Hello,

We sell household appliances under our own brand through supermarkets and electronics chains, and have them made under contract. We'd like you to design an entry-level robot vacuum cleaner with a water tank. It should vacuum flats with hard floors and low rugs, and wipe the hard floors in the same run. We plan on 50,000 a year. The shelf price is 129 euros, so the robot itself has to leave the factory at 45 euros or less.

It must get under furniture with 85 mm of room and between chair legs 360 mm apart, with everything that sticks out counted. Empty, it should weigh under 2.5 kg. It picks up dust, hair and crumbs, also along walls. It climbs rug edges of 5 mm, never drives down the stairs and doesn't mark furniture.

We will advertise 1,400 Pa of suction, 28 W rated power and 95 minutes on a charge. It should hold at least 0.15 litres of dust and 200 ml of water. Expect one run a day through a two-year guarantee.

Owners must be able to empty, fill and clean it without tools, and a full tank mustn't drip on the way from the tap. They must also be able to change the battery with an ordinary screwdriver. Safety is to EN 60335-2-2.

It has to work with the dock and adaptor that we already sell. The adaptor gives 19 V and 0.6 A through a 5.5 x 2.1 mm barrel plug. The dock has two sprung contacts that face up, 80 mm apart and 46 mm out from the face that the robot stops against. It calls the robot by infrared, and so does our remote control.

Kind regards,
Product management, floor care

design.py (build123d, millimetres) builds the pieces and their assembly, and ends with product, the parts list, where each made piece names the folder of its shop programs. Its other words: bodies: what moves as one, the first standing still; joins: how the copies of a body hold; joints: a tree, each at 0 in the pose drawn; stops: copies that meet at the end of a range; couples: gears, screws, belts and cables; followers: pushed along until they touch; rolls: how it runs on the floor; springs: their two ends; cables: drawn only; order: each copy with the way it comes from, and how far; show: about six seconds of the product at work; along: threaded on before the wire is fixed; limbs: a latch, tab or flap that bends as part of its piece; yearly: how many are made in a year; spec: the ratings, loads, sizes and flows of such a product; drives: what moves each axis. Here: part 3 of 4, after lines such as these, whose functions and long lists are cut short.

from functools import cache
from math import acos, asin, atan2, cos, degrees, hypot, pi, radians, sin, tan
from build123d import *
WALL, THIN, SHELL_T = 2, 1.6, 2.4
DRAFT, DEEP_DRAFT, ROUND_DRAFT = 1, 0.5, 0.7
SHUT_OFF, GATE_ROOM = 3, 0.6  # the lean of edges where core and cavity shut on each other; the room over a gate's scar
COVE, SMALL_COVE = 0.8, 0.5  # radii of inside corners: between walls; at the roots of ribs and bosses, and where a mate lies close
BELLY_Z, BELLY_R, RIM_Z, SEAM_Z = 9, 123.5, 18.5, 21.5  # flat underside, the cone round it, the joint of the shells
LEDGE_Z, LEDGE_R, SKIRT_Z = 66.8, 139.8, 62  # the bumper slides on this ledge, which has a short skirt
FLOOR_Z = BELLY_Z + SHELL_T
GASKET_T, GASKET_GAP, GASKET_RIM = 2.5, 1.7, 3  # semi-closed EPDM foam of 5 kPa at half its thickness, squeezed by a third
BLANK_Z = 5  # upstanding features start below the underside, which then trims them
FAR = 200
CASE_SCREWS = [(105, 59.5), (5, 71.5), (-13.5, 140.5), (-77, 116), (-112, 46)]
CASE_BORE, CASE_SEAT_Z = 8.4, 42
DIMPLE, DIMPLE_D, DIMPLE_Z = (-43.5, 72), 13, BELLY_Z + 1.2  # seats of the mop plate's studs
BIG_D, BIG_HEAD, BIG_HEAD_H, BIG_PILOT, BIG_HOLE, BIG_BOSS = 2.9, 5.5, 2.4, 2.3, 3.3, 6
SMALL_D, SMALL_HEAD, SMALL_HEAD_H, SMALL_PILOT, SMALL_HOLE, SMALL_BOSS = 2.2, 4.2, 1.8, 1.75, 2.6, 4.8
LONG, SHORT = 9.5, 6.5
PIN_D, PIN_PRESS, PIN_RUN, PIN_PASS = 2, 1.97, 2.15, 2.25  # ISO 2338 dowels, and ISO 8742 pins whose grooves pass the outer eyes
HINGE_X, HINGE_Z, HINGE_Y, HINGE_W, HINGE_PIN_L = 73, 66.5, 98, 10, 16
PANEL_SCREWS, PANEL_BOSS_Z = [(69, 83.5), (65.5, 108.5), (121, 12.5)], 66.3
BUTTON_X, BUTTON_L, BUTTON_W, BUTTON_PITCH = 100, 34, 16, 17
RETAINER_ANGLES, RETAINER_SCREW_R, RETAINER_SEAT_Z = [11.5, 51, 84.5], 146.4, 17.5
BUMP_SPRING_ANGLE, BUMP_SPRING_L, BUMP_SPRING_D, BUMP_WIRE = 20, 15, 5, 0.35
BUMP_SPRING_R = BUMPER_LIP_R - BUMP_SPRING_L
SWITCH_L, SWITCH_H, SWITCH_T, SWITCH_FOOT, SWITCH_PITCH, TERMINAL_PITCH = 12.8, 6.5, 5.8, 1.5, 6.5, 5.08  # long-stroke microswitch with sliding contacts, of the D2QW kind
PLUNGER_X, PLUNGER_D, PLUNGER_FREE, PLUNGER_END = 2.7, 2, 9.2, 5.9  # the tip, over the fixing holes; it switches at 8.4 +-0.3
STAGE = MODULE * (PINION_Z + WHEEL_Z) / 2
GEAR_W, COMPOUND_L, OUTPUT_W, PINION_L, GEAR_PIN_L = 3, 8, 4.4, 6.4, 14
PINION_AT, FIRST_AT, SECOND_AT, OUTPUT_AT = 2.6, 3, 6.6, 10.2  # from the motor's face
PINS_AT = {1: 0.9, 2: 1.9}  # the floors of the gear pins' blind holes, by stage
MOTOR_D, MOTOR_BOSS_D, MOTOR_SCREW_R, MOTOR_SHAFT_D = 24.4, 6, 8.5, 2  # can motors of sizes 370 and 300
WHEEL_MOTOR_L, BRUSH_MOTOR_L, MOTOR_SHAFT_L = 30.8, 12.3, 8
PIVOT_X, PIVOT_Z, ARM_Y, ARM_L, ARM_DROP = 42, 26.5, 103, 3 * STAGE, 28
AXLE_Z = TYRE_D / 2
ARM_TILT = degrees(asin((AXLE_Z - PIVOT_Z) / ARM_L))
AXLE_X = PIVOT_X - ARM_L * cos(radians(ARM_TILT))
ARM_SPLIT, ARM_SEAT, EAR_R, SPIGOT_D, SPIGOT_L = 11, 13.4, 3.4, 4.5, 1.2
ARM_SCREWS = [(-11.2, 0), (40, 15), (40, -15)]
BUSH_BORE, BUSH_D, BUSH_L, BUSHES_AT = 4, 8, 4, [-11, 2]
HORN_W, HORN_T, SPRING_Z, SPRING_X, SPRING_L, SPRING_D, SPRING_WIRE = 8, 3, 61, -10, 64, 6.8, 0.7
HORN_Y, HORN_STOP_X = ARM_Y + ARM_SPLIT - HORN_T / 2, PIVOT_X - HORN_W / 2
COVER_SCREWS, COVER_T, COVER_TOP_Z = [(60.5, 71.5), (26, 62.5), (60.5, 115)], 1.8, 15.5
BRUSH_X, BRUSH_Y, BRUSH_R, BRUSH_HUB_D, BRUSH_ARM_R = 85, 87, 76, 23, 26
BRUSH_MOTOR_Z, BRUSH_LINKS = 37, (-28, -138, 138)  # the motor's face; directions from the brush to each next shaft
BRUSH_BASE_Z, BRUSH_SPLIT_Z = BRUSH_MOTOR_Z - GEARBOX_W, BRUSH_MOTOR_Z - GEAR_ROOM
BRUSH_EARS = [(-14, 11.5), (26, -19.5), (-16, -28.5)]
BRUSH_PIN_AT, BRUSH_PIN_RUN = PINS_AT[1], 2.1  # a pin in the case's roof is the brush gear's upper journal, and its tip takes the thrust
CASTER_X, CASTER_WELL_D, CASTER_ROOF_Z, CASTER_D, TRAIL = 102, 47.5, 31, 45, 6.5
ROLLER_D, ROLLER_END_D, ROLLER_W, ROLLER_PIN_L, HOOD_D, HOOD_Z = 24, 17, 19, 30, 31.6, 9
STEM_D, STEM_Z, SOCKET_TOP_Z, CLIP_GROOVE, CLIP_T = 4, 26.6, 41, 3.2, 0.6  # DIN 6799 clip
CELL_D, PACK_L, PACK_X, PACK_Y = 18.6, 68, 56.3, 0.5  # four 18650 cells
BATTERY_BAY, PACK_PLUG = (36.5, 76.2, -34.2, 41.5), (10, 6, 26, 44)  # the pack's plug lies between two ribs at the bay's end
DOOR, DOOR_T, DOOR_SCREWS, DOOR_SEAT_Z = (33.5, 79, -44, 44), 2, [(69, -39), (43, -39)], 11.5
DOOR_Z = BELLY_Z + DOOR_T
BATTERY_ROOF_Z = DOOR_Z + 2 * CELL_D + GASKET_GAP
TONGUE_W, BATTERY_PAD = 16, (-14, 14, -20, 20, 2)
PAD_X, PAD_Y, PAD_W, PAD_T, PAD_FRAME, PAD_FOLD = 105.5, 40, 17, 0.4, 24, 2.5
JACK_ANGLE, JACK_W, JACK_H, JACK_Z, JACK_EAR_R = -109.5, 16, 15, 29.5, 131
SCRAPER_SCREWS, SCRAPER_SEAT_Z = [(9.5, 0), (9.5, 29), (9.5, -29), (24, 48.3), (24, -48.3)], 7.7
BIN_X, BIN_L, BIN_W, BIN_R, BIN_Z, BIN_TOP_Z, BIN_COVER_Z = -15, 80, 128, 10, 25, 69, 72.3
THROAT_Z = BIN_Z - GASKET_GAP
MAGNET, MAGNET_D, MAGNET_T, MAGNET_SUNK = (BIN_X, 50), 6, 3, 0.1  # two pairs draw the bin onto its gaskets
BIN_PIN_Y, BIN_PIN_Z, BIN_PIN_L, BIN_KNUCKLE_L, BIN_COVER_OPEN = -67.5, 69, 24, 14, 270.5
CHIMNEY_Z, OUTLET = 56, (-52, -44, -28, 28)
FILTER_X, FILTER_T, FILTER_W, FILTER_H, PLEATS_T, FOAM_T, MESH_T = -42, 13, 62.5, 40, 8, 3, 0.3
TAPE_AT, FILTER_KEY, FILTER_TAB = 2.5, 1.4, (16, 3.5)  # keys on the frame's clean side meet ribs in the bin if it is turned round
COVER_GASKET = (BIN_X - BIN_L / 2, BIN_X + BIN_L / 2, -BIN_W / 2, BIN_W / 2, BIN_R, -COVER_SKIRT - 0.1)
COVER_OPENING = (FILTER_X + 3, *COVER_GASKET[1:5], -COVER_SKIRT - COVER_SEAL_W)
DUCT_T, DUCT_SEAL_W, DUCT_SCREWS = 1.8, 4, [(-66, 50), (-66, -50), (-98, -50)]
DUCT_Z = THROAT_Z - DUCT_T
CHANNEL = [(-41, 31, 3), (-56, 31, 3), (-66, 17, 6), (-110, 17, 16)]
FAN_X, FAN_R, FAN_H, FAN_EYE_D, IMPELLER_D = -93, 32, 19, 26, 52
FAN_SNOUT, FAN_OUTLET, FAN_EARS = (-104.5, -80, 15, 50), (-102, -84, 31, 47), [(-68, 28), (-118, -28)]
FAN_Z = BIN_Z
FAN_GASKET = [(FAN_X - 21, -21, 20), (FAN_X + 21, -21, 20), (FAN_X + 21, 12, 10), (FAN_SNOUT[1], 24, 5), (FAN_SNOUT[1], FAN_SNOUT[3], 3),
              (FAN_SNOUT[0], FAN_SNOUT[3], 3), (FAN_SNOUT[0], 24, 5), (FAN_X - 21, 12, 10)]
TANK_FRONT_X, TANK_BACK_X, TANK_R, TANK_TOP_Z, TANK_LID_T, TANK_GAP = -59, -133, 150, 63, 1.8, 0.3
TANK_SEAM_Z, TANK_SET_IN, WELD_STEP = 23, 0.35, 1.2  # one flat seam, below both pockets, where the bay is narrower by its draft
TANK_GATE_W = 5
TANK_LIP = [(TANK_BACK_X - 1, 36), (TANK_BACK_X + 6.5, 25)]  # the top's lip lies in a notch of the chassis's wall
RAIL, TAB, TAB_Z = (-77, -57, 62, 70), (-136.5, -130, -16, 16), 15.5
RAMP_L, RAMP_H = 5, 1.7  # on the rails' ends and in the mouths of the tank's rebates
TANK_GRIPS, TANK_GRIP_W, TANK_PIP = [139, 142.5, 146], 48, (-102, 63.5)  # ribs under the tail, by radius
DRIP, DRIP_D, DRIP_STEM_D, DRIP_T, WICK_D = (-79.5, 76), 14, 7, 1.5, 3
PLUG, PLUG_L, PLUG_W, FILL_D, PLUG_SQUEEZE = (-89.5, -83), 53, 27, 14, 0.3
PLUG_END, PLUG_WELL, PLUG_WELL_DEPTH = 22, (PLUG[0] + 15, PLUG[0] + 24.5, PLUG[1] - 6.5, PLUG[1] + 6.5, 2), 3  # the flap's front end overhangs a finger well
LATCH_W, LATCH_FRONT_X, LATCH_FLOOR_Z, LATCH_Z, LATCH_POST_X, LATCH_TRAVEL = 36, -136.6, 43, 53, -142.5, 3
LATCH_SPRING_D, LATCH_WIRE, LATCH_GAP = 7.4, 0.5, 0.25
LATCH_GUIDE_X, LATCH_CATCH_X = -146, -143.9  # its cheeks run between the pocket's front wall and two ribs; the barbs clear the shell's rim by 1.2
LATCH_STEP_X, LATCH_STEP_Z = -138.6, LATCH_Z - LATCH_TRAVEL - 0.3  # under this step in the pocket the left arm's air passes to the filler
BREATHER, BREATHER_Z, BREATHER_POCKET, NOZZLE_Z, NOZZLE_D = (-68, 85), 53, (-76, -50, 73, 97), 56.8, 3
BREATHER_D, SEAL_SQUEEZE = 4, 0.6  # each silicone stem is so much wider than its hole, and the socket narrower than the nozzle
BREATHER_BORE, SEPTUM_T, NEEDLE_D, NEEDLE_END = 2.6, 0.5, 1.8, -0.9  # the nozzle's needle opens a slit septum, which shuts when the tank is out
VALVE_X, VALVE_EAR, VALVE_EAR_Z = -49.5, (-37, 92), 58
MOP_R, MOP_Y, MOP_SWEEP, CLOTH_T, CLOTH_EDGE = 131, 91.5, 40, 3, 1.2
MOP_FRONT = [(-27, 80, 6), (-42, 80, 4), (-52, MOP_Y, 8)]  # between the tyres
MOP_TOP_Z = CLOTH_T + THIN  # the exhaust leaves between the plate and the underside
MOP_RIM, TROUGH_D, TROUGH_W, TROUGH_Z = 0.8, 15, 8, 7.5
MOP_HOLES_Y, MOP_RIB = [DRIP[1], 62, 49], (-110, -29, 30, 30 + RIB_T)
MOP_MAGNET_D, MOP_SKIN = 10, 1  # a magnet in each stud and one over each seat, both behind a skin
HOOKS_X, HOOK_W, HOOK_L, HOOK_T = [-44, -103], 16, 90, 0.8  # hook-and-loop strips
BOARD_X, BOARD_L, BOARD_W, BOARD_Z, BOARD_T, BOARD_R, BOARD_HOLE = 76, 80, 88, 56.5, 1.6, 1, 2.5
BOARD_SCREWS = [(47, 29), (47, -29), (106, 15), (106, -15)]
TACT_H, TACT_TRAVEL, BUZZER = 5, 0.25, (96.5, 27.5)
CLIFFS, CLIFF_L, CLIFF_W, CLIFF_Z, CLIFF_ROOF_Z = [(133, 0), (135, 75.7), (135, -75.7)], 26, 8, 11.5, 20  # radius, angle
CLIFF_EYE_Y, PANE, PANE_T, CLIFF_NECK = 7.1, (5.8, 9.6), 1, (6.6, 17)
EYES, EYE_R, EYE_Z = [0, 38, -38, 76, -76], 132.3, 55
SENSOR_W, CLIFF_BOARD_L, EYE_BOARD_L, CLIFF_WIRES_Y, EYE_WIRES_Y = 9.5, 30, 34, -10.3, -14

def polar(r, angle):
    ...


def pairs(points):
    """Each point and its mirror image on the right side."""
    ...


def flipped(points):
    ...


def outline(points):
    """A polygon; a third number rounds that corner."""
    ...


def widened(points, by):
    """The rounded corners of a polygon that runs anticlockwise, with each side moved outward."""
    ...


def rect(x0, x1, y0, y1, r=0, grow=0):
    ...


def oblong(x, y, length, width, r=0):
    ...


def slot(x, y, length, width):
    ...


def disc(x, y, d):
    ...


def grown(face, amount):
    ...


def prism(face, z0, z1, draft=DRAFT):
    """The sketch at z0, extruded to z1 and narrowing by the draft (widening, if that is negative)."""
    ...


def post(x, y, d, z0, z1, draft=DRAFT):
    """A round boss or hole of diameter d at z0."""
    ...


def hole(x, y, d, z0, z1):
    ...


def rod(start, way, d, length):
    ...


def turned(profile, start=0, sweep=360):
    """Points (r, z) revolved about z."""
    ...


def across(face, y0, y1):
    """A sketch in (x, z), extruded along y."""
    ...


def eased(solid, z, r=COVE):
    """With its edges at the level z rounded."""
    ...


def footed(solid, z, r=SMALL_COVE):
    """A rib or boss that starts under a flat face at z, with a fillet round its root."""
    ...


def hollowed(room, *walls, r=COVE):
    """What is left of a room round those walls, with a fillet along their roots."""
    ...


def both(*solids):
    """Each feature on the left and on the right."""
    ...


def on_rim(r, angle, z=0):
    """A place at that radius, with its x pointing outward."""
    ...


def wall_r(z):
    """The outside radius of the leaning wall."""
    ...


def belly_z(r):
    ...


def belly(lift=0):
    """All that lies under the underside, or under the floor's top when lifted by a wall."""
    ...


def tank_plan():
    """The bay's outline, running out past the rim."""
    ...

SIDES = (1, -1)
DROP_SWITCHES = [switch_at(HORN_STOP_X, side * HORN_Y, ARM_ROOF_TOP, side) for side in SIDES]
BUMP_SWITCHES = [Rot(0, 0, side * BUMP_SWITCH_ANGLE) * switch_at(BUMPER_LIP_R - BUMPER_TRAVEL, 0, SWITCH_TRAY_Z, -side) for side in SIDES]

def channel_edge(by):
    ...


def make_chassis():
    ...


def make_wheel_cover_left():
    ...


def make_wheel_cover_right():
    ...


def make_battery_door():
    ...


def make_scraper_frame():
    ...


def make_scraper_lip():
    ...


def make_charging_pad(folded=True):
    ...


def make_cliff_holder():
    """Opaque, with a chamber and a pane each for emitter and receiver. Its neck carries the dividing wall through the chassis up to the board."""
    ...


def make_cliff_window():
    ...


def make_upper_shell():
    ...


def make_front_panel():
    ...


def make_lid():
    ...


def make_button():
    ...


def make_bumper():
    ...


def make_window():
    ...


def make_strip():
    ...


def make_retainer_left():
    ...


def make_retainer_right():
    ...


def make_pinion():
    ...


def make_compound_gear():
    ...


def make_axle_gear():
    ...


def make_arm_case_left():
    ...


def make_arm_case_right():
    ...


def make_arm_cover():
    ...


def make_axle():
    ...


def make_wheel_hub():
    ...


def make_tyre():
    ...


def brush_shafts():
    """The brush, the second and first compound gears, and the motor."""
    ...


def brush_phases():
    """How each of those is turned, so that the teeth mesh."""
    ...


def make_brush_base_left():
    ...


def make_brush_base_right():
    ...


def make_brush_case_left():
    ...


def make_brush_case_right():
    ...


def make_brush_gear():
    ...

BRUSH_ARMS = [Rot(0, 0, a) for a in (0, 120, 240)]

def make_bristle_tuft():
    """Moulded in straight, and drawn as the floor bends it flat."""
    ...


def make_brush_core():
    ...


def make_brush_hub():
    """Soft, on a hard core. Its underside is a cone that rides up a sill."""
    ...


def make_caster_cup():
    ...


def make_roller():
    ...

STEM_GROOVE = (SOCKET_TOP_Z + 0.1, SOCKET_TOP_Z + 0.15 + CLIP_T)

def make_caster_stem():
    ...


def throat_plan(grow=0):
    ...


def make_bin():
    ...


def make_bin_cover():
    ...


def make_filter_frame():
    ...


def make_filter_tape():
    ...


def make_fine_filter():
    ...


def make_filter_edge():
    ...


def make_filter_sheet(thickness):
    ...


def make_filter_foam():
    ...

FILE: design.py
def make_gasket(plan, *openings):
    with BuildPart() as gasket:
        extrude(plan, GASKET_T)
        for opening in openings:
            extrude(opening, GASKET_T, mode=Mode.SUBTRACT)
    return gasket.part


def make_inlet_gasket():
    return make_gasket(throat_plan(GASKET_RIM), throat_plan())


def make_outlet_gasket():
    return make_gasket(rect(*OUTLET, 2, GASKET_RIM), rect(*OUTLET, 2))


def make_fan_gasket():
    return make_gasket(outline(FAN_GASKET), disc(FAN_X, 0, FAN_EYE_D), rect(*FAN_OUTLET, 2))


def make_duct_gasket():
    return make_gasket(outline(channel_edge(DUCT_SEAL_W / 2)), outline(channel_edge(-DUCT_SEAL_W / 2)))


def make_cover_gasket():
    """It seals the bin's rim, and shuts the clean room over the filter."""
    return make_gasket(rect(*COVER_GASKET), rect(*COVER_OPENING))


def make_duct_plate():
    top = DUCT_Z + DUCT_T
    left = [(CHANNEL[0][0] + 2, 34, 3), (-59, 34), (-59, 62.4), (TANK_BACK_X + 3.5, 54.6, 33)]
    with BuildPart() as plate:
        extrude(Pos(0, 0, DUCT_Z) * outline(left + flipped(left)), DUCT_T, dir=(0, 0, 1))
        add([post(x, y, BIG_BOSS, z0, z1) for x, y in FAN_EARS for z0, z1 in ((top - 1, FAN_Z), (top - 1, 16))])
        add([hole(FAN_X, 0, FAN_EYE_D, DUCT_Z, top), prism(rect(*OUTLET, 2), DUCT_Z, top, 0), prism(rect(*FAN_OUTLET, 2), DUCT_Z, top, 0),
             *both(prism(slot(CASE_SCREWS[-1][0] - 10, CASE_SCREWS[-1][1], 31.6, 11.6), DUCT_Z, top, 0)),
             *[hole(x, y, BIG_HOLE, DUCT_Z, top) for x, y in DUCT_SCREWS], *[hole(x, y, BIG_PILOT, 15, FAN_Z) for x, y in FAN_EARS]], mode=Mode.SUBTRACT)
    return plate.part


# ---------------------------------------------------------------- water tank

def tank_outline(shrink=0):
    """At the seam."""
    return grown((tank_plan() & disc(0, 0, 2 * TANK_R)).face(), -TANK_SET_IN - shrink)


def tank_inside():
    """At the seam, with round corners."""
    return grown(tank_outline(WALL + 1.3), 1.3)


def tank_rebates(wall=0):
    """For the rails, with a mouth that finds them, for the drip fittings, and for the chassis's tab."""
    roof, front = FLOOR_Z + 0.1 + wall, TANK_FRONT_X - TANK_SET_IN
    side = outline([(-FAR, 0), (0, 0), (0, roof + RAMP_H), (front, roof + RAMP_H), (front - RAMP_L, roof), (-FAR, roof)])
    return [*both(prism(rect(*RAIL, 1, 0.4 + wall), BLANK_Z, TANK_SEAM_Z) & across(side, 0, FAR), post(*DRIP, DRIP_D + 0.3 + 2 * wall, BLANK_Z, BELLY_Z + DRIP_T + wall)),
            prism(rect(*TAB, 1.5, 0.5 + wall), BLANK_Z, TAB_Z + 0.1 + wall)]


def tank_pockets(wall=0):
    """What is sunk into the tank's top, or the walls round it: the rooms of the latch and the breather, the plug's recess, its finger well and the filler."""
    under = TANK_TOP_Z - TANK_LID_T
    guides = [] if wall else both(prism(rect(-FAR - 1, LATCH_GUIDE_X, LATCH_W / 2 - WALL, LATCH_W), TANK_TOP_Z, LATCH_FLOOR_Z - 1, -DEEP_DRAFT))
    latch = prism(rect(-FAR, LATCH_FRONT_X + 2 * wall, -LATCH_W / 2, LATCH_W / 2, SMALL_COVE + 0.2, wall), TANK_TOP_Z, LATCH_FLOOR_Z - wall, DEEP_DRAFT)
    step = prism(rect(LATCH_STEP_X + wall, 0, -LATCH_W, LATCH_W), LATCH_STEP_Z - wall, TANK_SEAM_Z, -DEEP_DRAFT)
    latch = eased(latch, LATCH_FLOOR_Z - wall, SMALL_COVE + wall) - step
    breather = eased(prism(rect(*BREATHER_POCKET, COVE + 0.2, wall), TANK_TOP_Z, BREATHER_Z - wall, DEEP_DRAFT), BREATHER_Z - wall, COVE + wall)
    return [latch.cut(*guides) if guides else latch, breather,
            prism(slot(*PLUG, PLUG_L + 2 * wall, PLUG_W + 2 * wall), TANK_TOP_Z, under - wall, 0), prism(rect(*PLUG_WELL, wall), under, under - PLUG_WELL_DEPTH - wall),
            post(*PLUG, FILL_D + 2 * wall, under, under - (5 if wall else 6), DEEP_DRAFT)]


def make_tank():
    """The shallow floor of the tank. Its rim has a step that takes the top's tongue."""
    with BuildPart() as tank:
        add(prism(tank_outline(), TANK_SEAM_Z, BLANK_Z))
        add([belly(), *tank_rebates()], mode=Mode.SUBTRACT)
        add(hollowed(prism(tank_inside(), TANK_SEAM_Z, BLANK_Z), belly(WALL)).cut(*tank_rebates(WALL)), mode=Mode.SUBTRACT)
        add([prism(tank_outline(WALL / 2 - 0.05), TANK_SEAM_Z - WELD_STEP, TANK_SEAM_Z, 0), *both(hole(*DRIP, DRIP_STEM_D, BLANK_Z, 15))], mode=Mode.SUBTRACT)
        # ribs for the fingers under the tail, and a pip behind each rail
        ribs = [turned([(r - 0.7, belly_z(r) + 0.3), (r - 0.4, belly_z(r) - 0.5), (r + 0.4, belly_z(r) - 0.3), (r + 0.7, belly_z(r) + 0.7)], 160, 40) for r in TANK_GRIPS]
        add([*[rib & prism(oblong(0, 0, 2 * FAR, TANK_GRIP_W), TANK_SEAM_Z, BELLY_Z) for rib in ribs], *both(post(*TANK_PIP, 3.2, BELLY_Z + 0.1, BELLY_Z - 0.3, 50))])
    return tank.part


def lip_zone(top):
    """Where the core forms the outside, under the lip. Its sides lean 5 degrees."""
    corner = lambda side, z: (side * (TANK_LIP[0][1] - 1.3 + (TANK_TOP_Z - z) * tan(radians(5))), z)
    return Pos(TANK_BACK_X - 1.3, 0) * Solid.extrude(Plane.YZ * outline([corner(-1, TANK_SEAM_Z), corner(1, TANK_SEAM_Z), corner(1, top), corner(-1, top)]), (13, 0, 0))


def tank_gate_relief():
    """In the top's shoulder at the tail, over the scar of the floor's gate."""
    return prism(oblong(-TANK_R, 0, 2.6, TANK_GATE_W + 1), TANK_SEAM_Z + GATE_ROOM, TANK_SEAM_Z - 0.1, -45)


def make_tank_top():
    """The deep half of the tank, with a tongue all round its rim."""
    under, tongue_end = TANK_TOP_Z - TANK_LID_T, TANK_SEAM_Z - WELD_STEP
    with BuildPart() as top:
        add(prism(tank_outline(), TANK_SEAM_Z, TANK_TOP_Z, DEEP_DRAFT) - tank_gate_relief())
        add(prism(tank_outline(WALL / 2 + 0.05), TANK_SEAM_Z + 1, tongue_end, 0))
        # the lip, and under it a stretch of wall that is drafted the other way
        add(prism(tank_outline(-0.05), TANK_SEAM_Z, TANK_TOP_Z, -DEEP_DRAFT) & lip_zone(TANK_TOP_Z))
        extrude(Pos(0, 0, under) * outline(TANK_LIP + flipped(TANK_LIP)), TANK_LID_T, dir=(0, 0, 1))
        fillet(top.edges(Select.NEW).filter_by_position(Axis.Z, under - 0.01, under + 0.01), SMALL_COVE)
        latch, breather, recess, well, filler = tank_pockets(THIN)
        room = eased(prism(tank_inside(), tongue_end, under, DEEP_DRAFT), under)
        add(hollowed(hollowed(room, latch, breather) - recess, well, filler), mode=Mode.SUBTRACT)
        add(tank_pockets(), mode=Mode.SUBTRACT)
        add(post(LATCH_POST_X, 0, 4.8, LATCH_FLOOR_Z - 0.5, LATCH_Z + WALL, DEEP_DRAFT))
        fillet(top.edges(Select.NEW), SMALL_COVE)
        add([hole(LATCH_POST_X, 0, SMALL_PILOT, LATCH_FLOOR_Z, TANK_TOP_Z), hole(*BREATHER, BREATHER_D, BREATHER_Z - 3, BREATHER_Z)], mode=Mode.SUBTRACT)
    return top.part


def make_tank_latch():
    front, back, half, tip = LATCH_FRONT_X - LATCH_GAP, LATCH_GUIDE_X + LATCH_GAP, LATCH_W / 2 - 0.4, TANK_TOP_Z + LATCH_TRAVEL - 0.2
    middle, foot = LATCH_Z + WALL / 2, LATCH_FLOOR_Z + LATCH_TRAVEL
    cheek, leg = (rect(back, x, half - WALL, half) for x in (front, LATCH_STEP_X - LATCH_GAP))
    with BuildPart() as latch:
        plate = (rect(back, front, -half, half) + rect(-FAR, front, WALL - half, half - WALL)) & disc(0, 0, 2 * TANK_R - 2)
        extrude(Pos(0, 0, LATCH_Z) * plate, WALL, dir=(0, 0, 1))
        add([prism(rect(front - THIN, front, -half, half), middle, TANK_TOP_Z - 0.5, DEEP_DRAFT),
             *both(prism(cheek, middle, tip, DEEP_DRAFT), eased(prism(leg, middle, foot, DEEP_DRAFT), foot, SMALL_COVE))])
        # the barbs: square behind, and in front a ramp of 25 degrees, which the shell's rim presses down as the tank goes in
        barb = [(back - 1, TANK_TOP_Z - 0.2), (LATCH_CATCH_X, TANK_TOP_Z - 0.2), (LATCH_CATCH_X, tip), (LATCH_CATCH_X + 0.8, tip), (front + 1, tip - 3.4), (front + 1, tip + 1), (back - 1, tip + 1)]
        add([across(outline(barb), -FAR, FAR), hole(LATCH_POST_X, 0, 5.3, LATCH_Z, LATCH_Z + WALL)], mode=Mode.SUBTRACT)
    return latch.part


def make_fill_plug():
    with BuildPart() as plug:
        extrude(slot(0, 0, PLUG_L - 1, PLUG_W - 1) & rect(-FAR, PLUG_END, -FAR, FAR), TANK_LID_T - 0.1, dir=(0, 0, 1))
        add([post(0, 0, FILL_D + PLUG_SQUEEZE, 0, -4.2, DEEP_DRAFT), post(0, 0, FILL_D + PLUG_SQUEEZE - 0.1, -4.2, -5, 30)])
        add(post(0, 0, FILL_D - 3.6, -5, 0), mode=Mode.SUBTRACT)
    return plug.part


def make_drip_fitting():
    with BuildPart() as fitting:
        add(turned([(WICK_D / 2 - 0.15, 0), (DRIP_D / 2, 0, 0.5), (DRIP_D / 2, DRIP_T), ((DRIP_STEM_D + SEAL_SQUEEZE) / 2, DRIP_T), ((DRIP_STEM_D + SEAL_SQUEEZE) / 2, 4), (DRIP_STEM_D / 2 - 0.5, 5), (WICK_D / 2 - 0.15, 5)]))
    return fitting.part


def nozzle_socket():
    """From the septum to a funnel that finds the nozzle as the tank goes in."""
    r, floor = (NOZZLE_D - SEAL_SQUEEZE) / 2, BREATHER_BORE / 2 + SEPTUM_T
    return Pos(0, 0, NOZZLE_Z - BREATHER_Z) * Rot(0, 90, 0) * turned([(0, floor), (r, floor), (r, 5.5), (r + 0.9, 7), (r + 0.9, 40), (0, 40)])


def make_breather_seal():
    z = NOZZLE_Z - BREATHER_Z
    with BuildPart() as seal:  # an elbow from the valve's nozzle into the tank; the knife cut in its septum is not drawn
        add([prism(rect(-3.5, 7, -3.8, 3.8, 1), 0, z + 3.2, 0), hole(0, 0, BREATHER_D + SEAL_SQUEEZE, -3, 0)])
        add([hole(0, 0, BREATHER_BORE, -3, z + 1.5), nozzle_socket()], mode=Mode.SUBTRACT)
    return seal.part


# ---------------------------------------------------------------- mop

def mop_edge(by=0):
    """Anticlockwise. The rear is one arc about the body's middle."""
    apex = -MOP_R / cos(radians(MOP_SWEEP))
    left = [*MOP_FRONT, (apex + MOP_Y * tan(radians(MOP_SWEEP)), MOP_Y, 18)]
    return widened([*left, (apex, 0, MOP_R), *flipped(left)], by)


def trough(wall=0):
    """A keyhole that catches the drips and leads them inward."""
    x, y = DRIP
    return (disc(x, y, TROUGH_D + 2 * wall) + rect(x - TROUGH_W / 2, x + TROUGH_W / 2, MOP_HOLES_Y[-1] - 4, y, 3, wall)).face()


def make_mop_plate():
    strips = lambda wall: [prism(oblong(x, 0, HOOK_W + 0.6 + 2 * wall, HOOK_L + 0.6 + 2 * wall, 1 + wall), CLOTH_T, CLOTH_T + 2 * HOOK_T + wall, 0) for x in HOOKS_X]
    with BuildPart() as plate:
        add(prism(outline(mop_edge()), CLOTH_T, MOP_TOP_Z + MOP_RIM, 0))
        add(prism(outline(mop_edge(-THIN)), MOP_TOP_Z, BELLY_Z, 0), mode=Mode.SUBTRACT)
        # studs, ribs that bear on the underside, troughs, and roofs over the strips
        root = MOP_TOP_Z - 0.5
        upright = [post(*DIMPLE, DIMPLE_D - 0.2, root, DIMPLE_Z), prism(rect(*MOP_RIB), root, BELLY_Z, DEEP_DRAFT), prism(trough(1.2), root, TROUGH_Z, 0)]
        add([*both(*[footed(solid, MOP_TOP_Z) for solid in upright]), *strips(THIN)])
        add(both(eased(prism(trough(), TROUGH_Z, MOP_TOP_Z, 0), MOP_TOP_Z, SMALL_COVE)), mode=Mode.SUBTRACT)
        add([*both(post(*DIMPLE, MOP_MAGNET_D + 0.3, CLOTH_T, DIMPLE_Z - MOP_SKIN, ROUND_DRAFT), *[hole(DRIP[0], y, 3, CLOTH_T, MOP_TOP_Z) for y in MOP_HOLES_Y]), *strips(0)], mode=Mode.SUBTRACT)
    return plate.part


def make_mop_cloth():
    with BuildPart() as cloth:  # needled microfibre, whose cut edge does not fray
        extrude(outline(mop_edge(CLOTH_EDGE)), CLOTH_T)
    return cloth.part


def make_fastener_strip():
    with BuildPart() as strip:
        extrude(oblong(0, 0, HOOK_W, HOOK_L, 1), HOOK_T)
    return strip.part


# ---------------------------------------------------------------- boards and springs

def make_board(length, width, holes):
    with BuildPart() as board:
        extrude(oblong(0, 0, length, width, BOARD_R), BOARD_T)
        add([hole(x, y, BOARD_HOLE, 0, BOARD_T) for x, y in holes], mode=Mode.SUBTRACT)
    return board.part


def make_main_board():
    return make_board(BOARD_L, BOARD_W, [(x - BOARD_X, y) for x, y in BOARD_SCREWS])


def make_cliff_board():
    return make_board(SENSOR_W, CLIFF_BOARD_L, [(0, 0)])


def make_obstacle_board():
    return make_board(SENSOR_W, EYE_BOARD_L, [(0, 0)])


def make_sleeve(outer, bore, length):
    with BuildPart() as sleeve:
        with BuildSketch():
            Circle(outer / 2)
            Circle(bore / 2, mode=Mode.SUBTRACT)
        extrude(amount=length)
    return sleeve.part


def make_suspension_spring():
    return make_sleeve(SPRING_D, SPRING_D - 2 * SPRING_WIRE, SPRING_L)


def make_bumper_spring():
    return make_sleeve(BUMP_SPRING_D, BUMP_SPRING_D - 2 * BUMP_WIRE, BUMP_SPRING_L)


def make_latch_spring():
    return make_sleeve(LATCH_SPRING_D, LATCH_SPRING_D - 2 * LATCH_WIRE, LATCH_Z - LATCH_FLOOR_Z)


# ---------------------------------------------------------------- bought parts

def make_screw(d, head, head_h, length, point=0):
    tip = [(0, -length), (0.1 * d, -length), (d / 2, point - length)] if point else [(0, -length), (d / 2, -length)]
    with BuildPart() as screw:
        add(turned([*tip, (d / 2, 0), (head / 2, 0), (head / 2, head_h, 0.4 * head_h), (0, head_h)]))
        add([Rot(0, 0, a) * across(outline([(-0.28 * head, head_h), (0.28 * head, head_h), (0.08 * head, 0.35 * head_h), (-0.08 * head, 0.35 * head_h)]), -0.06 * head, 0.06 * head) for a in (0, 90)], mode=Mode.SUBTRACT)
    return screw.part


def make_dowel(length, d=PIN_D):
    with BuildPart() as dowel:
        Cylinder(d / 2, length, align=(Align.CENTER, Align.CENTER, Align.MIN))
        chamfer(dowel.edges().filter_by(GeomType.CIRCLE), 0.2)
    return dowel.part


def make_bush():
    with BuildPart() as bush:
        add(make_sleeve(BUSH_D, BUSH_BORE, BUSH_L))
        chamfer(bush.edges().filter_by(GeomType.CIRCLE), 0.3)
    return bush.part


def make_clip():
    with BuildPart() as clip:
        add(make_sleeve(7, CLIP_GROOVE, CLIP_T))
        extrude(outline([(0, -1.3), (4, -1.9), (4, 1.9), (0, 1.3)]), CLIP_T, mode=Mode.SUBTRACT)
    return clip.part


def make_motor(length, encoder):
    with BuildPart() as motor:
        add([turned([(0, -length), (MOTOR_D / 2, -length, 0.5), (MOTOR_D / 2, 0, 0.8), (0, 0)]), hole(0, 0, MOTOR_BOSS_D, 0, 1.2)])
        if encoder:  # the Hall board and its plug
            add([hole(0, 0, 22, -length - 1.2, -length), prism(oblong(-8, 0, 4.5, 12), -length - 1.2, -length - 5, 0)])
        else:
            add([prism(oblong(k * 9, 0, 0.5, 2), -length, -length - 2.5, 0) for k in SIDES])
        add([hole(0, 0, MOTOR_SHAFT_D + 0.05, -length - 2 if encoder else -length + 1, 2), *[hole(0, k * MOTOR_SCREW_R, 2, -3, 0) for k in SIDES]], mode=Mode.SUBTRACT)
    return motor.part


def make_motor_shaft(length, encoder):
    with BuildPart() as shaft:
        add(hole(0, 0, MOTOR_SHAFT_D, -length - 4 if encoder else -length + 1.1, MOTOR_SHAFT_L))
        chamfer(shaft.edges().sort_by(Axis.Z)[-1], 0.2)
        if encoder:  # the magnet disc
            add(hole(0, 0, 10, -length - 4, -length - 1.5))
    return shaft.part


def make_fan_housing():
    scroll = (disc(FAN_X, 2, 2 * FAN_R) + rect(*FAN_SNOUT, 3)).face()
    with BuildPart() as housing:
        extrude(scroll, FAN_H)
        add([prism(Pos(x, y) * Rot(0, 0, degrees(atan2(-y, FAN_X - x))) * slot(4, 0, 16, 8), 0, WALL, 0) for x, y in FAN_EARS])
        add([hole(FAN_X, 0, 40, FAN_H, FAN_H + 2), hole(FAN_X, 0, 28, FAN_H, FAN_H + 11), prism(rect(FAN_X - 17, FAN_X + 20, -15, 15, 4), FAN_H + 11, FAN_H + 12.6, 0),
             prism(oblong(FAN_X + 16, 0, 6, 12), FAN_H + 12.6, FAN_H + 17, 0)])  # motor, its driver board and plug
        add([prism(grown(scroll, -1.5), 1.5, FAN_H - 1.5, 0), hole(FAN_X, 0, FAN_EYE_D, 0, 2), prism(rect(*FAN_OUTLET, 2), 0, 2, 0), hole(FAN_X, 0, 3.05, 2, FAN_H + 10),
             *[hole(x, y, BIG_HOLE, 0, WALL) for x, y in FAN_EARS]], mode=Mode.SUBTRACT)
    return housing.part

def make_fan_impeller():
    low, high, r = 2.2, FAN_H - 2, IMPELLER_D / 2
    with BuildPart() as impeller:
        add([hole(0, 0, IMPELLER_D, high - 1.2, high), hole(0, 0, IMPELLER_D, low, low + 1.2) - hole(0, 0, FAN_EYE_D, low, high), hole(0, 0, 3, high - 4, FAN_H + 9.9), hole(0, 0, 7, high - 4, high)])
        add([Rot(0, 0, a) * prism(outline([polar(14, 0), polar(20, 26), polar(r - 0.3, 42), polar(r - 0.3, 39), polar(20.4, 23), polar(14.6, -3)]), low + 1, high - 1, 0) for a in range(0, 360, 40)])
    return impeller.part


def make_battery():
    with BuildPart() as pack:
        add(across(oblong(0, CELL_D, 2 * CELL_D, 2 * CELL_D, CELL_D / 2), -PACK_L / 2, PACK_L / 2))
    return pack.part


def make_battery_plug():
    width, depth, low, high = PACK_PLUG
    with BuildPart() as plug:  # JST XH, three ways: the pack's plug in the socket of the board's lead
        add([prism(rect(-width / 2, width / 2, 0, depth), low + 7, high, 0), prism(rect(0.4 - width / 2, width / 2 - 0.4, 0, depth - 1.5), low, low + 7, 0)])
    return plug.part


def make_battery_pad():
    return make_gasket(rect(*BATTERY_PAD))


def make_switch_case():
    top, plan = SWITCH_H - SWITCH_FOOT, (-SWITCH_L / 2, SWITCH_L / 2, -SWITCH_FOOT, SWITCH_H - SWITCH_FOOT)
    with BuildPart() as case:
        extrude(rect(*plan), SWITCH_T)
        chamfer(case.edges().filter_by(Axis.Z), 0.4)
        add([*[hole(k * SWITCH_PITCH / 2, 0, 2, 0, SWITCH_T) for k in SIDES], rod((PLUNGER_X, 1.1, SWITCH_T / 2), (0, 1, 0), PLUNGER_D + 0.1, top)], mode=Mode.SUBTRACT)
        extrude(Pos(0, 0, SWITCH_T - 1.2) * (rect(*plan) - rect(*plan, 0, -0.2)), 0.15, mode=Mode.SUBTRACT)  # joint of case and cover
    return case.part


def make_switch_terminals():
    with BuildPart() as terminals:
        add([prism(rect(x - 0.25, x + 0.25, -SWITCH_FOOT - 3.5, -SWITCH_FOOT), SWITCH_T / 2 - 0.6, SWITCH_T / 2 + 0.6, 0) for x in (-TERMINAL_PITCH, 0, TERMINAL_PITCH)])
    return terminals.part


def make_switch_plunger():
    with BuildPart() as plunger:
        add(rod((PLUNGER_X, PLUNGER_FREE, SWITCH_T / 2), (0, -1, 0), PLUNGER_D, 4.7))
        fillet(plunger.edges().sort_by(Axis.Y)[-1], 0.9)
    return plunger.part


def make_tact_body():
    with BuildPart() as body:
        extrude(oblong(0, 0, 6, 6), 3.5)
        add([prism(oblong(0, k * 2.25, 9, 0.7), 0, 0.3, 0) for k in SIDES])
        add(hole(0, 0, 3.6, 1.75, 3.5), mode=Mode.SUBTRACT)
    return body.part


def make_tact_button():
    with BuildPart() as button:
        add(hole(0, 0, 3.5, 2, TACT_H))
    return button.part


def make_jack():
    """x points outward from the body's middle."""
    face = wall_r(JACK_Z) - 0.1
    with BuildPart() as jack:  # for a barrel plug 5.5 x 2.1
        add([prism(rect(face - 2.4, face, -JACK_W / 2, JACK_W / 2), SEAM_Z, SEAM_Z + JACK_H, 0), prism(rect(face - 14.5, face - 1, -4.5, 4.5), JACK_Z - 5.5, JACK_Z + 4.5, 0),
             prism(slot(JACK_EAR_R + 3, 0, 13, 7), JACK_Z - 5.5, JACK_Z - 3.5, 0)])
        add([rod((face, 0, JACK_Z), (-1, 0, 0), 6.4, 9.5), hole(JACK_EAR_R, 0, BIG_HOLE, SEAM_Z, JACK_Z)], mode=Mode.SUBTRACT)
        add(rod((face - 1.5, 0, JACK_Z), (-1, 0, 0), 2, 9))
    return jack.part


def make_air_valve():
    x, y = VALVE_X, BREATHER[1]
    with BuildPart() as valve:
        add([prism(rect(x - 6, x + 6, y - 7, y + 12, 1), NOZZLE_Z - 6, NOZZLE_Z + 6, 0), prism(rect(x, VALVE_EAR[0] + 3.2, VALVE_EAR[1] - 3.5, VALVE_EAR[1] + 3.5, 2), VALVE_EAR_Z, VALVE_EAR_Z + THIN, 0),
             rod((x, y, NOZZLE_Z), (-1, 0, 0), NOZZLE_D, x - BREATHER[0] - 2.5), rod((x, y, NOZZLE_Z), (-1, 0, 0), NEEDLE_D, x - BREATHER[0] - NEEDLE_END)])
        add([hole(*VALVE_EAR, SMALL_HOLE, VALVE_EAR_Z, VALVE_EAR_Z + THIN), rod((x + 6, y, NOZZLE_Z), (-1, 0, 0), 1, 30)], mode=Mode.SUBTRACT)
    return valve.part


# ---------------------------------------------------------------- places

FLIP = Rot(180, 0, 0)
ARMS = [Plane((PIVOT_X, side * ARM_Y, PIVOT_Z), x_dir=(-cos(radians(ARM_TILT)), 0, sin(radians(ARM_TILT))), z_dir=(0, side, 0)).location for side in SIDES]
AXLES = [Plane((AXLE_X, side * ARM_Y, AXLE_Z), x_dir=(1, 0, 0), z_dir=(0, side, 0)).location for side in SIDES]
BRUSHES = [Pos(BRUSH_X, side * BRUSH_Y) for side in SIDES]
CASTER = Pos(CASTER_X, 0)
FILTER = Plane((FILTER_X, 0, BIN_TOP_Z - FILTER_H / 2), x_dir=(0, 1, 0), z_dir=(1, 0, 0)).location
TACTS = [Pos(BUTTON_X + k * BUTTON_PITCH / 2, 0, BOARD_Z + BOARD_T) for k in SIDES]
SWITCHES = DROP_SWITCHES + BUMP_SWITCHES
CLIFF_BOARDS = [on_rim(r, a, CLIFF_ROOF_Z + THIN + BOARD_T) * FLIP for r, a in CLIFFS]
EYE_BOARDS = [on_rim(EYE_R, a, EYE_Z) * FLIP for a in EYES]
FORWARD = Rot(0, 90, 0)
BUMP_SPRINGS = [on_rim(BUMP_SPRING_R, side * BUMP_SPRING_ANGLE, LEDGE_Z + BUMP_SPRING_D / 2) * FORWARD for side in SIDES]


def on_brush_shaft(k, at, turn=None):
    """On shaft k of both brush gearboxes, pointing down, at that distance from the motor's face."""
    (x, y), turn = brush_shafts()[k], brush_phases()[k] if turn is None else turn
    return [Location((BRUSH_X + x, side * (BRUSH_Y + y), BRUSH_MOTOR_Z - at), (0, 0, side * turn)) * FLIP for side in SIDES]


def from_below(points, z):
    return [Pos(x, y, z) * FLIP for x, y in points]


def from_above(points, z):
    return [Pos(x, y, z) for x, y in points]


BRUSH_MOTORS = on_brush_shaft(3, 0, BRUSH_LINKS[2])
MOTOR_SEATS = ARMS + BRUSH_MOTORS

if __name__ == "__main__":
    big_screw = make_screw(BIG_D, BIG_HEAD, BIG_HEAD_H, LONG, 2.3)
    long_screw, short_screw = (make_screw(SMALL_D, SMALL_HEAD, SMALL_HEAD_H, length, 1.8) for length in (LONG, SHORT))
    motor_screw, gear_pin, bush = make_screw(2, 4, 1.6, 4), make_dowel(GEAR_PIN_L), make_bush()
    wheel_motor, wheel_rotor = make_motor(WHEEL_MOTOR_L, True), make_motor_shaft(WHEEL_MOTOR_L, True)
    brush_motor, brush_rotor = make_motor(BRUSH_MOTOR_L, False), make_motor_shaft(BRUSH_MOTOR_L, False)
    pinion, compound_gear, axle_gear, brush_gear = make_pinion(), make_compound_gear(), make_axle_gear(), make_brush_gear()
    arm_cover, axle, hub, tyre, suspension_spring = make_arm_cover(), make_axle(), make_wheel_hub(), make_tyre(), make_suspension_spring()
    brush_core, brush_hub, tuft, pad, drip_fitting = make_brush_core(), make_brush_hub(), make_bristle_tuft(), make_charging_pad(), make_drip_fitting()
    cliff_holder, cliff_window, cliff_board, obstacle_board = make_cliff_holder(), make_cliff_window(), make_cliff_board(), make_obstacle_board()
    switch_case, switch_plunger, switch_terminals = make_switch_case(), make_switch_plunger(), make_switch_terminals()
    tact_body, tact_button = make_tact_body(), make_tact_button()
    bumper_spring, hinge_pin, wick, magnet = make_bumper_spring(), make_dowel(HINGE_PIN_L), make_dowel(5, WICK_D), make_dowel(MAGNET_T, MAGNET_D)
    mop_magnet, fastener_strip = make_dowel(MAGNET_T, MOP_MAGNET_D), make_fastener_strip()
    assembly = Compound(children=[
        Location() * make_chassis(),  # Chassis-1
        Location() * make_upper_shell(),  # Upper shell-1
        Location() * make_front_panel(),  # Front panel-1
        Location() * make_lid(),  # Lid-1
        *[Location((HINGE_X, side * HINGE_Y + HINGE_PIN_L / 2, HINGE_Z), (90, 0, 0)) * hinge_pin for side in SIDES],  # Hinge pin
        Pos(BUTTON_X, 0) * make_button(),  # Button cap-1
        Location() * make_bumper(),  # Bumper-1
        Location() * make_window(),  # Sensor window-1
        Location() * make_strip(),  # Buffer strip-1
        Location() * make_retainer_left(),  # Left bumper retainer-1
        Location() * make_retainer_right(),  # Right bumper retainer-1
        *[place * bumper_spring for place in BUMP_SPRINGS],  # Bumper spring
        ARMS[0] * make_arm_case_left(),  # Left arm case-1
        ARMS[1] * make_arm_case_right(),  # Right arm case-1
        *[arm * arm_cover for arm in ARMS],  # Arm cover
        *[arm * wheel_motor for arm in ARMS],  # Wheel motor
        *[arm * wheel_rotor for arm in ARMS],  # Wheel motor shaft
        *[place * brush_motor for place in BRUSH_MOTORS],  # Brush motor
        *[place * brush_rotor for place in BRUSH_MOTORS],  # Brush motor shaft
        *[place * pinion for place in [arm * Pos(0, 0, PINION_AT) for arm in ARMS] + on_brush_shaft(3, PINION_AT)],  # Pinion
        *[place * compound_gear for place in [arm * Pos(STAGE, 0, FIRST_AT) for arm in ARMS] + on_brush_shaft(2, FIRST_AT)],  # Compound gear
        *[place * compound_gear for place in [arm * Pos(2 * STAGE, 0, SECOND_AT) for arm in ARMS] + on_brush_shaft(1, SECOND_AT)],  # Compound gear
        *[place * gear_pin for k, at in PINS_AT.items() for place in [arm * Pos(k * STAGE, 0, at) for arm in ARMS] + on_brush_shaft(3 - k, at)],  # Gear pin
        *[place * gear_pin for place in on_brush_shaft(0, BRUSH_PIN_AT)],  # Gear pin
        *[arm * Pos(ARM_L, 0, OUTPUT_AT) * axle_gear for arm in ARMS],  # Axle gear
        *[arm * Pos(ARM_L, 0, z) * bush for z in BUSHES_AT for arm in ARMS],  # Axle bush
        *[place * axle for place in AXLES],  # Axle
        *[place * hub for place in AXLES],  # Wheel hub
        *[place * tyre for place in AXLES],  # Tyre
        *[Pos(SPRING_X, side * HORN_Y, SPRING_Z) * FORWARD * Rot(0, 0, 90) * suspension_spring for side in SIDES],  # Suspension spring
        Location() * make_wheel_cover_left(),  # Left wheel cover-1
        Location() * make_wheel_cover_right(),  # Right wheel cover-1
        BRUSHES[0] * make_brush_base_left(),  # Left brush gear base-1
        BRUSHES[1] * make_brush_base_right(),  # Right brush gear base-1
        BRUSHES[0] * make_brush_case_left(),  # Left brush gear case-1
        BRUSHES[1] * make_brush_case_right(),  # Right brush gear case-1
        *[place * brush_gear for place in BRUSHES],  # Brush gear
        *[place * brush_core for place in BRUSHES],  # Brush core
        *[place * brush_hub for place in BRUSHES],  # Brush hub
        *[place * arm * tuft for place in BRUSHES for arm in BRUSH_ARMS],  # Bristle tuft
        CASTER * make_caster_cup(),  # Caster cup-1
        CASTER * make_caster_stem(),  # Caster stem-1
        Pos(CASTER_X, 0, STEM_GROOVE[0]) * make_clip(),  # Caster clip-1
        Location((CASTER_X - TRAIL, 0, ROLLER_D / 2), (90, 0, 0)) * make_roller(),  # Caster roller-1
        Location((CASTER_X - TRAIL, ROLLER_PIN_L / 2, ROLLER_D / 2), (90, 0, 0)) * make_dowel(ROLLER_PIN_L),  # Roller pin-1
        Pos(PACK_X, PACK_Y, DOOR_Z) * make_battery(),  # Battery pack-1
        Pos(PACK_X, PACK_Y + PACK_L / 2) * make_battery_plug(),  # Battery plug-1
        Pos(PACK_X, 0, BATTERY_ROOF_Z - GASKET_T) * make_battery_pad(),  # Battery pad-1
        Location() * make_battery_door(),  # Battery door-1
        *[Pos(PAD_X, side * PAD_Y, BELLY_Z) * pad for side in SIDES],  # Charging pad
        Rot(0, 0, JACK_ANGLE) * make_jack(),  # Charging socket-1
        Location() * make_scraper_frame(),  # Scraper frame-1
        Location() * make_scraper_lip(),  # Scraper lip-1
        Location() * make_duct_plate(),  # Duct plate-1
        Pos(0, 0, DUCT_Z - GASKET_T) * make_duct_gasket(),  # Duct gasket-1
        Pos(0, 0, THROAT_Z) * make_inlet_gasket(),  # Inlet gasket-1
        Pos(0, 0, DUCT_Z + DUCT_T) * make_outlet_gasket(),  # Outlet gasket-1
        Pos(0, 0, DUCT_Z + DUCT_T) * make_fan_gasket(),  # Fan gasket-1
        Pos(0, 0, FAN_Z) * make_fan_housing(),  # Fan housing-1
        Pos(FAN_X, 0, FAN_Z) * make_fan_impeller(),  # Fan impeller-1
        Location() * make_bin(),  # Dust bin-1
        *[place * magnet for z in (BIN_Z - MAGNET_SUNK - MAGNET_T, BIN_Z + MAGNET_SUNK) for place in from_above(pairs([MAGNET]), z)],  # Bin magnet
        Location() * make_bin_cover(),  # Bin cover-1
        Pos(0, 0, BIN_TOP_Z + GASKET_GAP - GASKET_T) * make_cover_gasket(),  # Cover gasket-1
        Pos(BIN_X - BIN_PIN_L / 2, BIN_PIN_Y, BIN_PIN_Z) * FORWARD * make_dowel(BIN_PIN_L),  # Bin hinge pin-1
        FILTER * make_filter_frame(),  # Filter frame-1
        FILTER * Pos(0, 0, TAPE_AT) * make_filter_tape(),  # Filter tape-1
        FILTER * make_fine_filter(),  # Fine filter-1
        FILTER * make_filter_edge(),  # Fine filter edge-1
        FILTER * Pos(0, 0, PLEATS_T) * make_filter_foam(),  # Filter foam-1
        FILTER * Pos(0, 0, PLEATS_T + FOAM_T) * make_filter_sheet(MESH_T),  # Mesh prefilter-1
        Location() * make_tank(),  # Water tank-1
        Location() * make_tank_top(),  # Tank top-1
        Location() * make_tank_latch(),  # Tank latch-1
        Pos(LATCH_POST_X, 0, LATCH_FLOOR_Z) * make_latch_spring(),  # Latch spring-1
        Pos(LATCH_POST_X, 0, LATCH_Z + WALL) * make_sleeve(7, 3.2, 0.5),  # Latch washer-1
        Pos(*PLUG, TANK_TOP_Z - TANK_LID_T) * make_fill_plug(),  # Fill plug-1
        *[place * drip_fitting for place in from_above(pairs([DRIP]), BELLY_Z)],  # Drip fitting
        *[place * wick for place in from_above(pairs([DRIP]), BELLY_Z)],  # Wick
        Pos(*BREATHER, BREATHER_Z) * make_breather_seal(),  # Breather seal-1
        Location() * make_air_valve(),  # Air valve-1
        Location() * make_mop_plate(),  # Mop plate-1
        Location() * make_mop_cloth(),  # Mop cloth-1
        *[Pos(x, 0, CLOTH_T + HOOK_T) * fastener_strip for x in HOOKS_X],  # Hook strip
        *[Pos(x, 0, CLOTH_T) * fastener_strip for x in HOOKS_X],  # Loop strip
        *[place * mop_magnet for z in (DIMPLE_Z + MOP_SKIN, DIMPLE_Z - MOP_SKIN - MAGNET_T) for place in from_above(pairs([DIMPLE]), z)],  # Mop magnet
        Pos(BOARD_X, 0, BOARD_Z) * make_main_board(),  # Main board-1
        *[place * tact_body for place in TACTS],  # Push switch
        *[place * tact_button for place in TACTS],  # Push switch button
        *[place * switch_case for place in SWITCHES],  # Microswitch
        *[place * switch_plunger for place in SWITCHES],  # Microswitch plunger
        *[place * switch_terminals for place in SWITCHES],  # Microswitch terminals
        *[on_rim(r, a, CLIFF_Z) * cliff_holder for r, a in CLIFFS],  # Cliff sensor holder
        *[on_rim(r, a, CLIFF_Z + 0.2) * Pos(0, k * CLIFF_EYE_Y) * cliff_window for r, a in CLIFFS for k in SIDES],  # Cliff sensor window
        *[place * cliff_board for place in CLIFF_BOARDS],  # Cliff sensor board
        *[place * obstacle_board for place in EYE_BOARDS],  # Obstacle sensor board
        *[place * big_screw for place in from_below(pairs(CASE_SCREWS), CASE_SEAT_Z)],  # Case screw
        *[place * big_screw for place in from_below(pairs(COVER_SCREWS), COVER_TOP_Z - COVER_T)],  # Wheel cover screw
        *[place * big_screw for place in from_below(DOOR_SCREWS, DOOR_SEAT_Z)],  # Door screw
        *[place * big_screw for place in from_above(pairs([(BRUSH_X + x, BRUSH_Y + y) for x, y in BRUSH_EARS]), BRUSH_SPLIT_Z + THIN)],  # Brush drive screw
        *[place * big_screw for place in from_above(DUCT_SCREWS, DUCT_Z + DUCT_T)],  # Duct screw
        *[place * big_screw for place in from_above(FAN_EARS, FAN_Z + WALL)],  # Fan screw
        Pos(*polar(JACK_EAR_R, JACK_ANGLE), JACK_Z - 3.5) * big_screw,  # Socket screw-1
        *[place * long_screw for place in from_below(pairs([polar(RETAINER_SCREW_R, a) for a in RETAINER_ANGLES]), RETAINER_SEAT_Z)],  # Retainer screw
        *[arm * Pos(x, y, ARM_SEAT) * long_screw for arm in ARMS for x, y in ARM_SCREWS],  # Arm screw
        *[on_rim(r, a, CLIFF_ROOF_Z + THIN + BOARD_T) * long_screw for r, a in CLIFFS],  # Cliff sensor screw
        *[place * short_screw for place in from_below(SCRAPER_SCREWS, SCRAPER_SEAT_Z)],  # Scraper screw
        *[place * short_screw for place in from_below(pairs(PANEL_SCREWS), PANEL_BOSS_Z - THIN)],  # Panel screw
        *[place * short_screw for place in from_above(BOARD_SCREWS, BOARD_Z + BOARD_T)],  # Board screw
        *[on_rim(EYE_R, a, EYE_Z - BOARD_T) * FLIP * short_screw for a in EYES],  # Obstacle sensor screw
        Pos(*VALVE_EAR, VALVE_EAR_Z + THIN) * short_screw,  # Valve screw-1
        Pos(LATCH_POST_X, 0, LATCH_Z + WALL + 0.5) * short_screw,  # Latch screw-1
        *[seat * Pos(0, k * MOTOR_SCREW_R, WALL) * motor_screw for seat in MOTOR_SEATS for k in SIDES],  # Motor screw
    ])


# ---------------------------------------------------------------- product

BIN_LIFT, TANK_PULL, MOP_DROP = 150, 95, 20
BUMPER_SWING = 1.4  # about the middle between the pegs, at half its travel: one peg is then home and the other right back
X, Y, Z, BACK, RIGHT, DOWN = [1, 0, 0], [0, 1, 0], [0, 0, 1], [-1, 0, 0], [0, -1, 0], [0, 0, -1]
WHITE, BLACK, SMOKED, POM = "#f2f1f2 plastic", "#161616 plastic", "#6c6471 translucent plastic", "acetal (POM)"


def copies(name, *numbers):
    return [f"{name}-{n}" for n in numbers]


def each(name, count):
    return copies(name, *range(1, count + 1))


def microswitch(n):
    return [f"Microswitch{part}-{n}" for part in ("", " plunger", " terminals")]


def spot(place):
    return [round(v, 3) for v in place.position]


def put(names, way=None, travel=None, **more):
    return {"put": [names] if isinstance(names, str) else names, **({"from": way, "travel": travel} if way else {}), **more}


def made(material, finish, *names):
    return {name: {"folder": name.lower().replace(" ", "_"), "material": material, "finish": finish} for name in names}


def unit(name, **parts):
    return {part.replace("_", " "): {"bought": name, "material": material, "finish": finish, "grams": grams} for part, (material, finish, grams) in parts.items()}


pieces = {
    **made("ABS", WHITE, "Chassis", "Upper shell", "Bumper", "Left bumper retainer", "Right bumper retainer", "Left wheel cover", "Right wheel cover", "Battery door", "Scraper frame", "Mop plate"),
    **made("ABS", "#e4e2e6 plastic", "Front panel", "Lid"),
    **made("ABS", BLACK, "Left arm case", "Right arm case", "Arm cover", "Left brush gear case", "Right brush gear case", "Duct plate", "Caster roller", "Cliff sensor holder"),  # carbon black, opaque to infrared
    **made("ABS", "#3a3b40 plastic", "Wheel hub"),
    **made("ABS", SMOKED, "Dust bin", "Bin cover", "Water tank", "Tank top"),
    **made("PC", "#141013 plastic", "Sensor window", "Cliff sensor window"),  # black, but clear to infrared
    **made("PC", "#c4c6c0 plastic", "Button cap"),
    **made(POM, "white plastic", "Pinion", "Compound gear"),
    **made("PA6", "#e8e2cf plastic", "Axle gear", "Brush gear"),
    **made(POM, BLACK, "Caster cup", "Left brush gear base", "Right brush gear base"),
    **made(POM, "#4b4e54 plastic", "Tank latch"),
    **made("ABS", "grey plastic", "Filter frame"),
    **made("PP", BLACK, "Brush core"),
    **made("felt", "#7f9cc8 felt", "Mop cloth"),
    **made("TPE", "black rubber", "Tyre", "Brush hub", "Scraper lip"),
    **made("rubber EPDM", "black rubber", "Buffer strip"),
    **made("silicone", "#a9a7a2 rubber", "Fill plug", "Drip fitting", "Breather seal"),
    **made("foam", "black rubber", "Inlet gasket", "Outlet gasket", "Fan gasket", "Duct gasket", "Cover gasket", "Battery pad"),  # semi-closed EPDM, 5 kPa at half its thickness
    **made("foam", "black rubber", "Filter foam"),  # open-cell PU
    **made("cold-heading steel C10C", "nickel", "Axle", "Caster stem"),
    **made("spring steel", "phosphated steel", "Suspension spring", "Bumper spring"),
    **made("stainless steel 304", "stainless steel", "Latch spring"),
    **made("brass C260", "nickel", "Charging pad"),
    **made("FR4", "green", "Main board", "Cliff sensor board", "Obstacle sensor board"),
    **unit("DC motor 370, 12 V, 6000 rpm, 3 mN m, with knurled shaft, Hall encoder and suppression capacitors", Wheel_motor=("steel", "zinc steel", 52), Wheel_motor_shaft=("steel", "steel", 2)),
    **unit("DC motor 300, 12 V, 9500 rpm, 0.7 mN m, with knurled shaft and suppression capacitors", Brush_motor=("steel", "zinc steel", 21), Brush_motor_shaft=("steel", "steel", 0.5)),
    **unit("brushless DC motor 14.4 V 16 W, 17000 rpm, with driver, speed sensor and centrifugal fan of 1400 Pa", Fan_housing=("ABS", "#9aa0ab plastic", 85), Fan_impeller=("PC", "white plastic", 12)),
    **unit("subminiature long-stroke microswitch with plunger, 13 x 6, 1 N, 0.8 mm pretravel, 2.5 mm overtravel, 0.1 A", Microswitch=("pbt", "black plastic", 0.6),
           Microswitch_plunger=("pom", "white plastic", 0.03), Microswitch_terminals=("brass", "silver-plated", 0.066)),
    **unit("tact switch 6 mm square, SMD, 1.6 N", Push_switch=("pa6", "black plastic", 0.25), Push_switch_button=("pom", "grey plastic", 0.03)),
    **unit("Li-ion battery pack 14.4 V 2.5 Ah, four 18650 cells, with protection circuit, thermistor and plug", Battery_pack=("steel", "#2a7fd4 plastic", 195), Battery_plug=("pa6", "white plastic", 0.8)),
    **unit("DC barrel socket 5.5 x 2.1 with fixing ear, 24 V 2.5 A", Charging_socket=("pbt", "black plastic", 3)),
    **unit("miniature solenoid air valve 12 V 1 W, closed at rest", Air_valve=("steel", "zinc steel", 12)),
    **unit("pleated HEPA filter 61 x 38 x 8 with foam edge", Fine_filter=("paper", "white paper", 4), Fine_filter_edge=("foam", "black rubber", 0.1)),
    **unit("nylon filter mesh 59 x 37, 100 micron", Mesh_prefilter=("nylon", "white plastic", 0.2)),
    **unit("self-adhesive foam tape 8 x 3", Filter_tape=("foam", "black rubber", 0.2)),
    **unit("tuft of nylon filaments 0.2 x 59", Bristle_tuft=("nylon", "#26272b plastic", 0.3)),
    **unit("hook-and-loop fastener 16 x 90, the hook side self-adhesive", Hook_strip=("nylon", "white plastic", 0.5), Loop_strip=("nylon", "white felt", 0.4)),
    **unit("felt wick 3 x 5", Wick=("felt", "white felt", 0.02)),
    **unit("sintered bronze bush 4 x 8 x 4", Axle_bush=("sintered bronze", "bronze", 1)),
    **{name: {"bought": "TAPPING 2.9x9.5"} for name in ("Case screw", "Wheel cover screw", "Door screw", "Brush drive screw", "Duct screw", "Fan screw", "Socket screw")},
    **{name: {"bought": "TAPPING 2.2x9.5"} for name in ("Retainer screw", "Arm screw", "Cliff sensor screw")},
    **{name: {"bought": "TAPPING 2.2x6.5"} for name in ("Scraper screw", "Panel screw", "Board screw", "Obstacle sensor screw", "Valve screw", "Latch screw")},
    **{name: {"bought": f"grooved pin 2 x {length}, centre grooves, ISO 8742", "material": "steel", "finish": "zinc steel", "grams": round(0.0246 * length, 2)}  # drawn without their grooves
       for name, length in (("Hinge pin", HINGE_PIN_L), ("Roller pin", ROLLER_PIN_L), ("Bin hinge pin", BIN_PIN_L))},
    "Gear pin": {"bought": f"ISO2338 2x{GEAR_PIN_L}"},  # each is captive between two blind holes
    "Motor screw": {"bought": "ISO7045 M2x4"},  # ordered with a nylon locking patch
    "Caster clip": {"bought": "DIN6799 3.2"}, "Latch washer": {"bought": "ISO7089 M3"}, "Bin magnet": {"bought": f"MAGNET {MAGNET_D}x{MAGNET_T}"},
    "Mop magnet": {"bought": f"MAGNET {MOP_MAGNET_D}x{MAGNET_T}"},
}
for name in ("Wheel motor", "Brush motor"):
    pieces[name]["threads"] = [{"male": False, "d": 2, "pitch": 0.4, "from": [0, k * MOTOR_SCREW_R, 0], "to": [0, k * MOTOR_SCREW_R, -3]} for k in SIDES]
pieces["Charging pad"]["set"] = True
pieces["Bristle tuft"]["flexible"] = True

bodies = {
    "frame": ["Chassis-1"],
    "lid": ["Lid-1", *each("Hinge pin", 2)],
    "button": ["Button cap-1"],
    "bumper": ["Bumper-1", "Sensor window-1", "Buffer strip-1", "Left bumper retainer-1", "Right bumper retainer-1", *each("Retainer screw", 6)],
    "caster": ["Caster cup-1", "Caster stem-1", "Caster clip-1"],
    "roller": ["Caster roller-1", "Roller pin-1"],
    "impeller": ["Fan impeller-1"],
    "bin": ["Dust bin-1", *copies("Bin magnet", 3, 4), "Filter frame-1", "Filter tape-1", "Fine filter-1", "Fine filter edge-1", "Filter foam-1", "Mesh prefilter-1"],
    "bin cover": ["Bin cover-1", "Cover gasket-1", "Bin hinge pin-1"],
    "tank": ["Water tank-1", "Tank top-1", "Latch spring-1", "Latch washer-1", "Latch screw-1", "Fill plug-1", "Breather seal-1", *each("Drip fitting", 2), *each("Wick", 2)],
    "tank latch": ["Tank latch-1"],
    "mop": ["Mop plate-1", "Mop cloth-1", *each("Hook strip", 2), *each("Loop strip", 2), *copies("Mop magnet", 3, 4)],
}
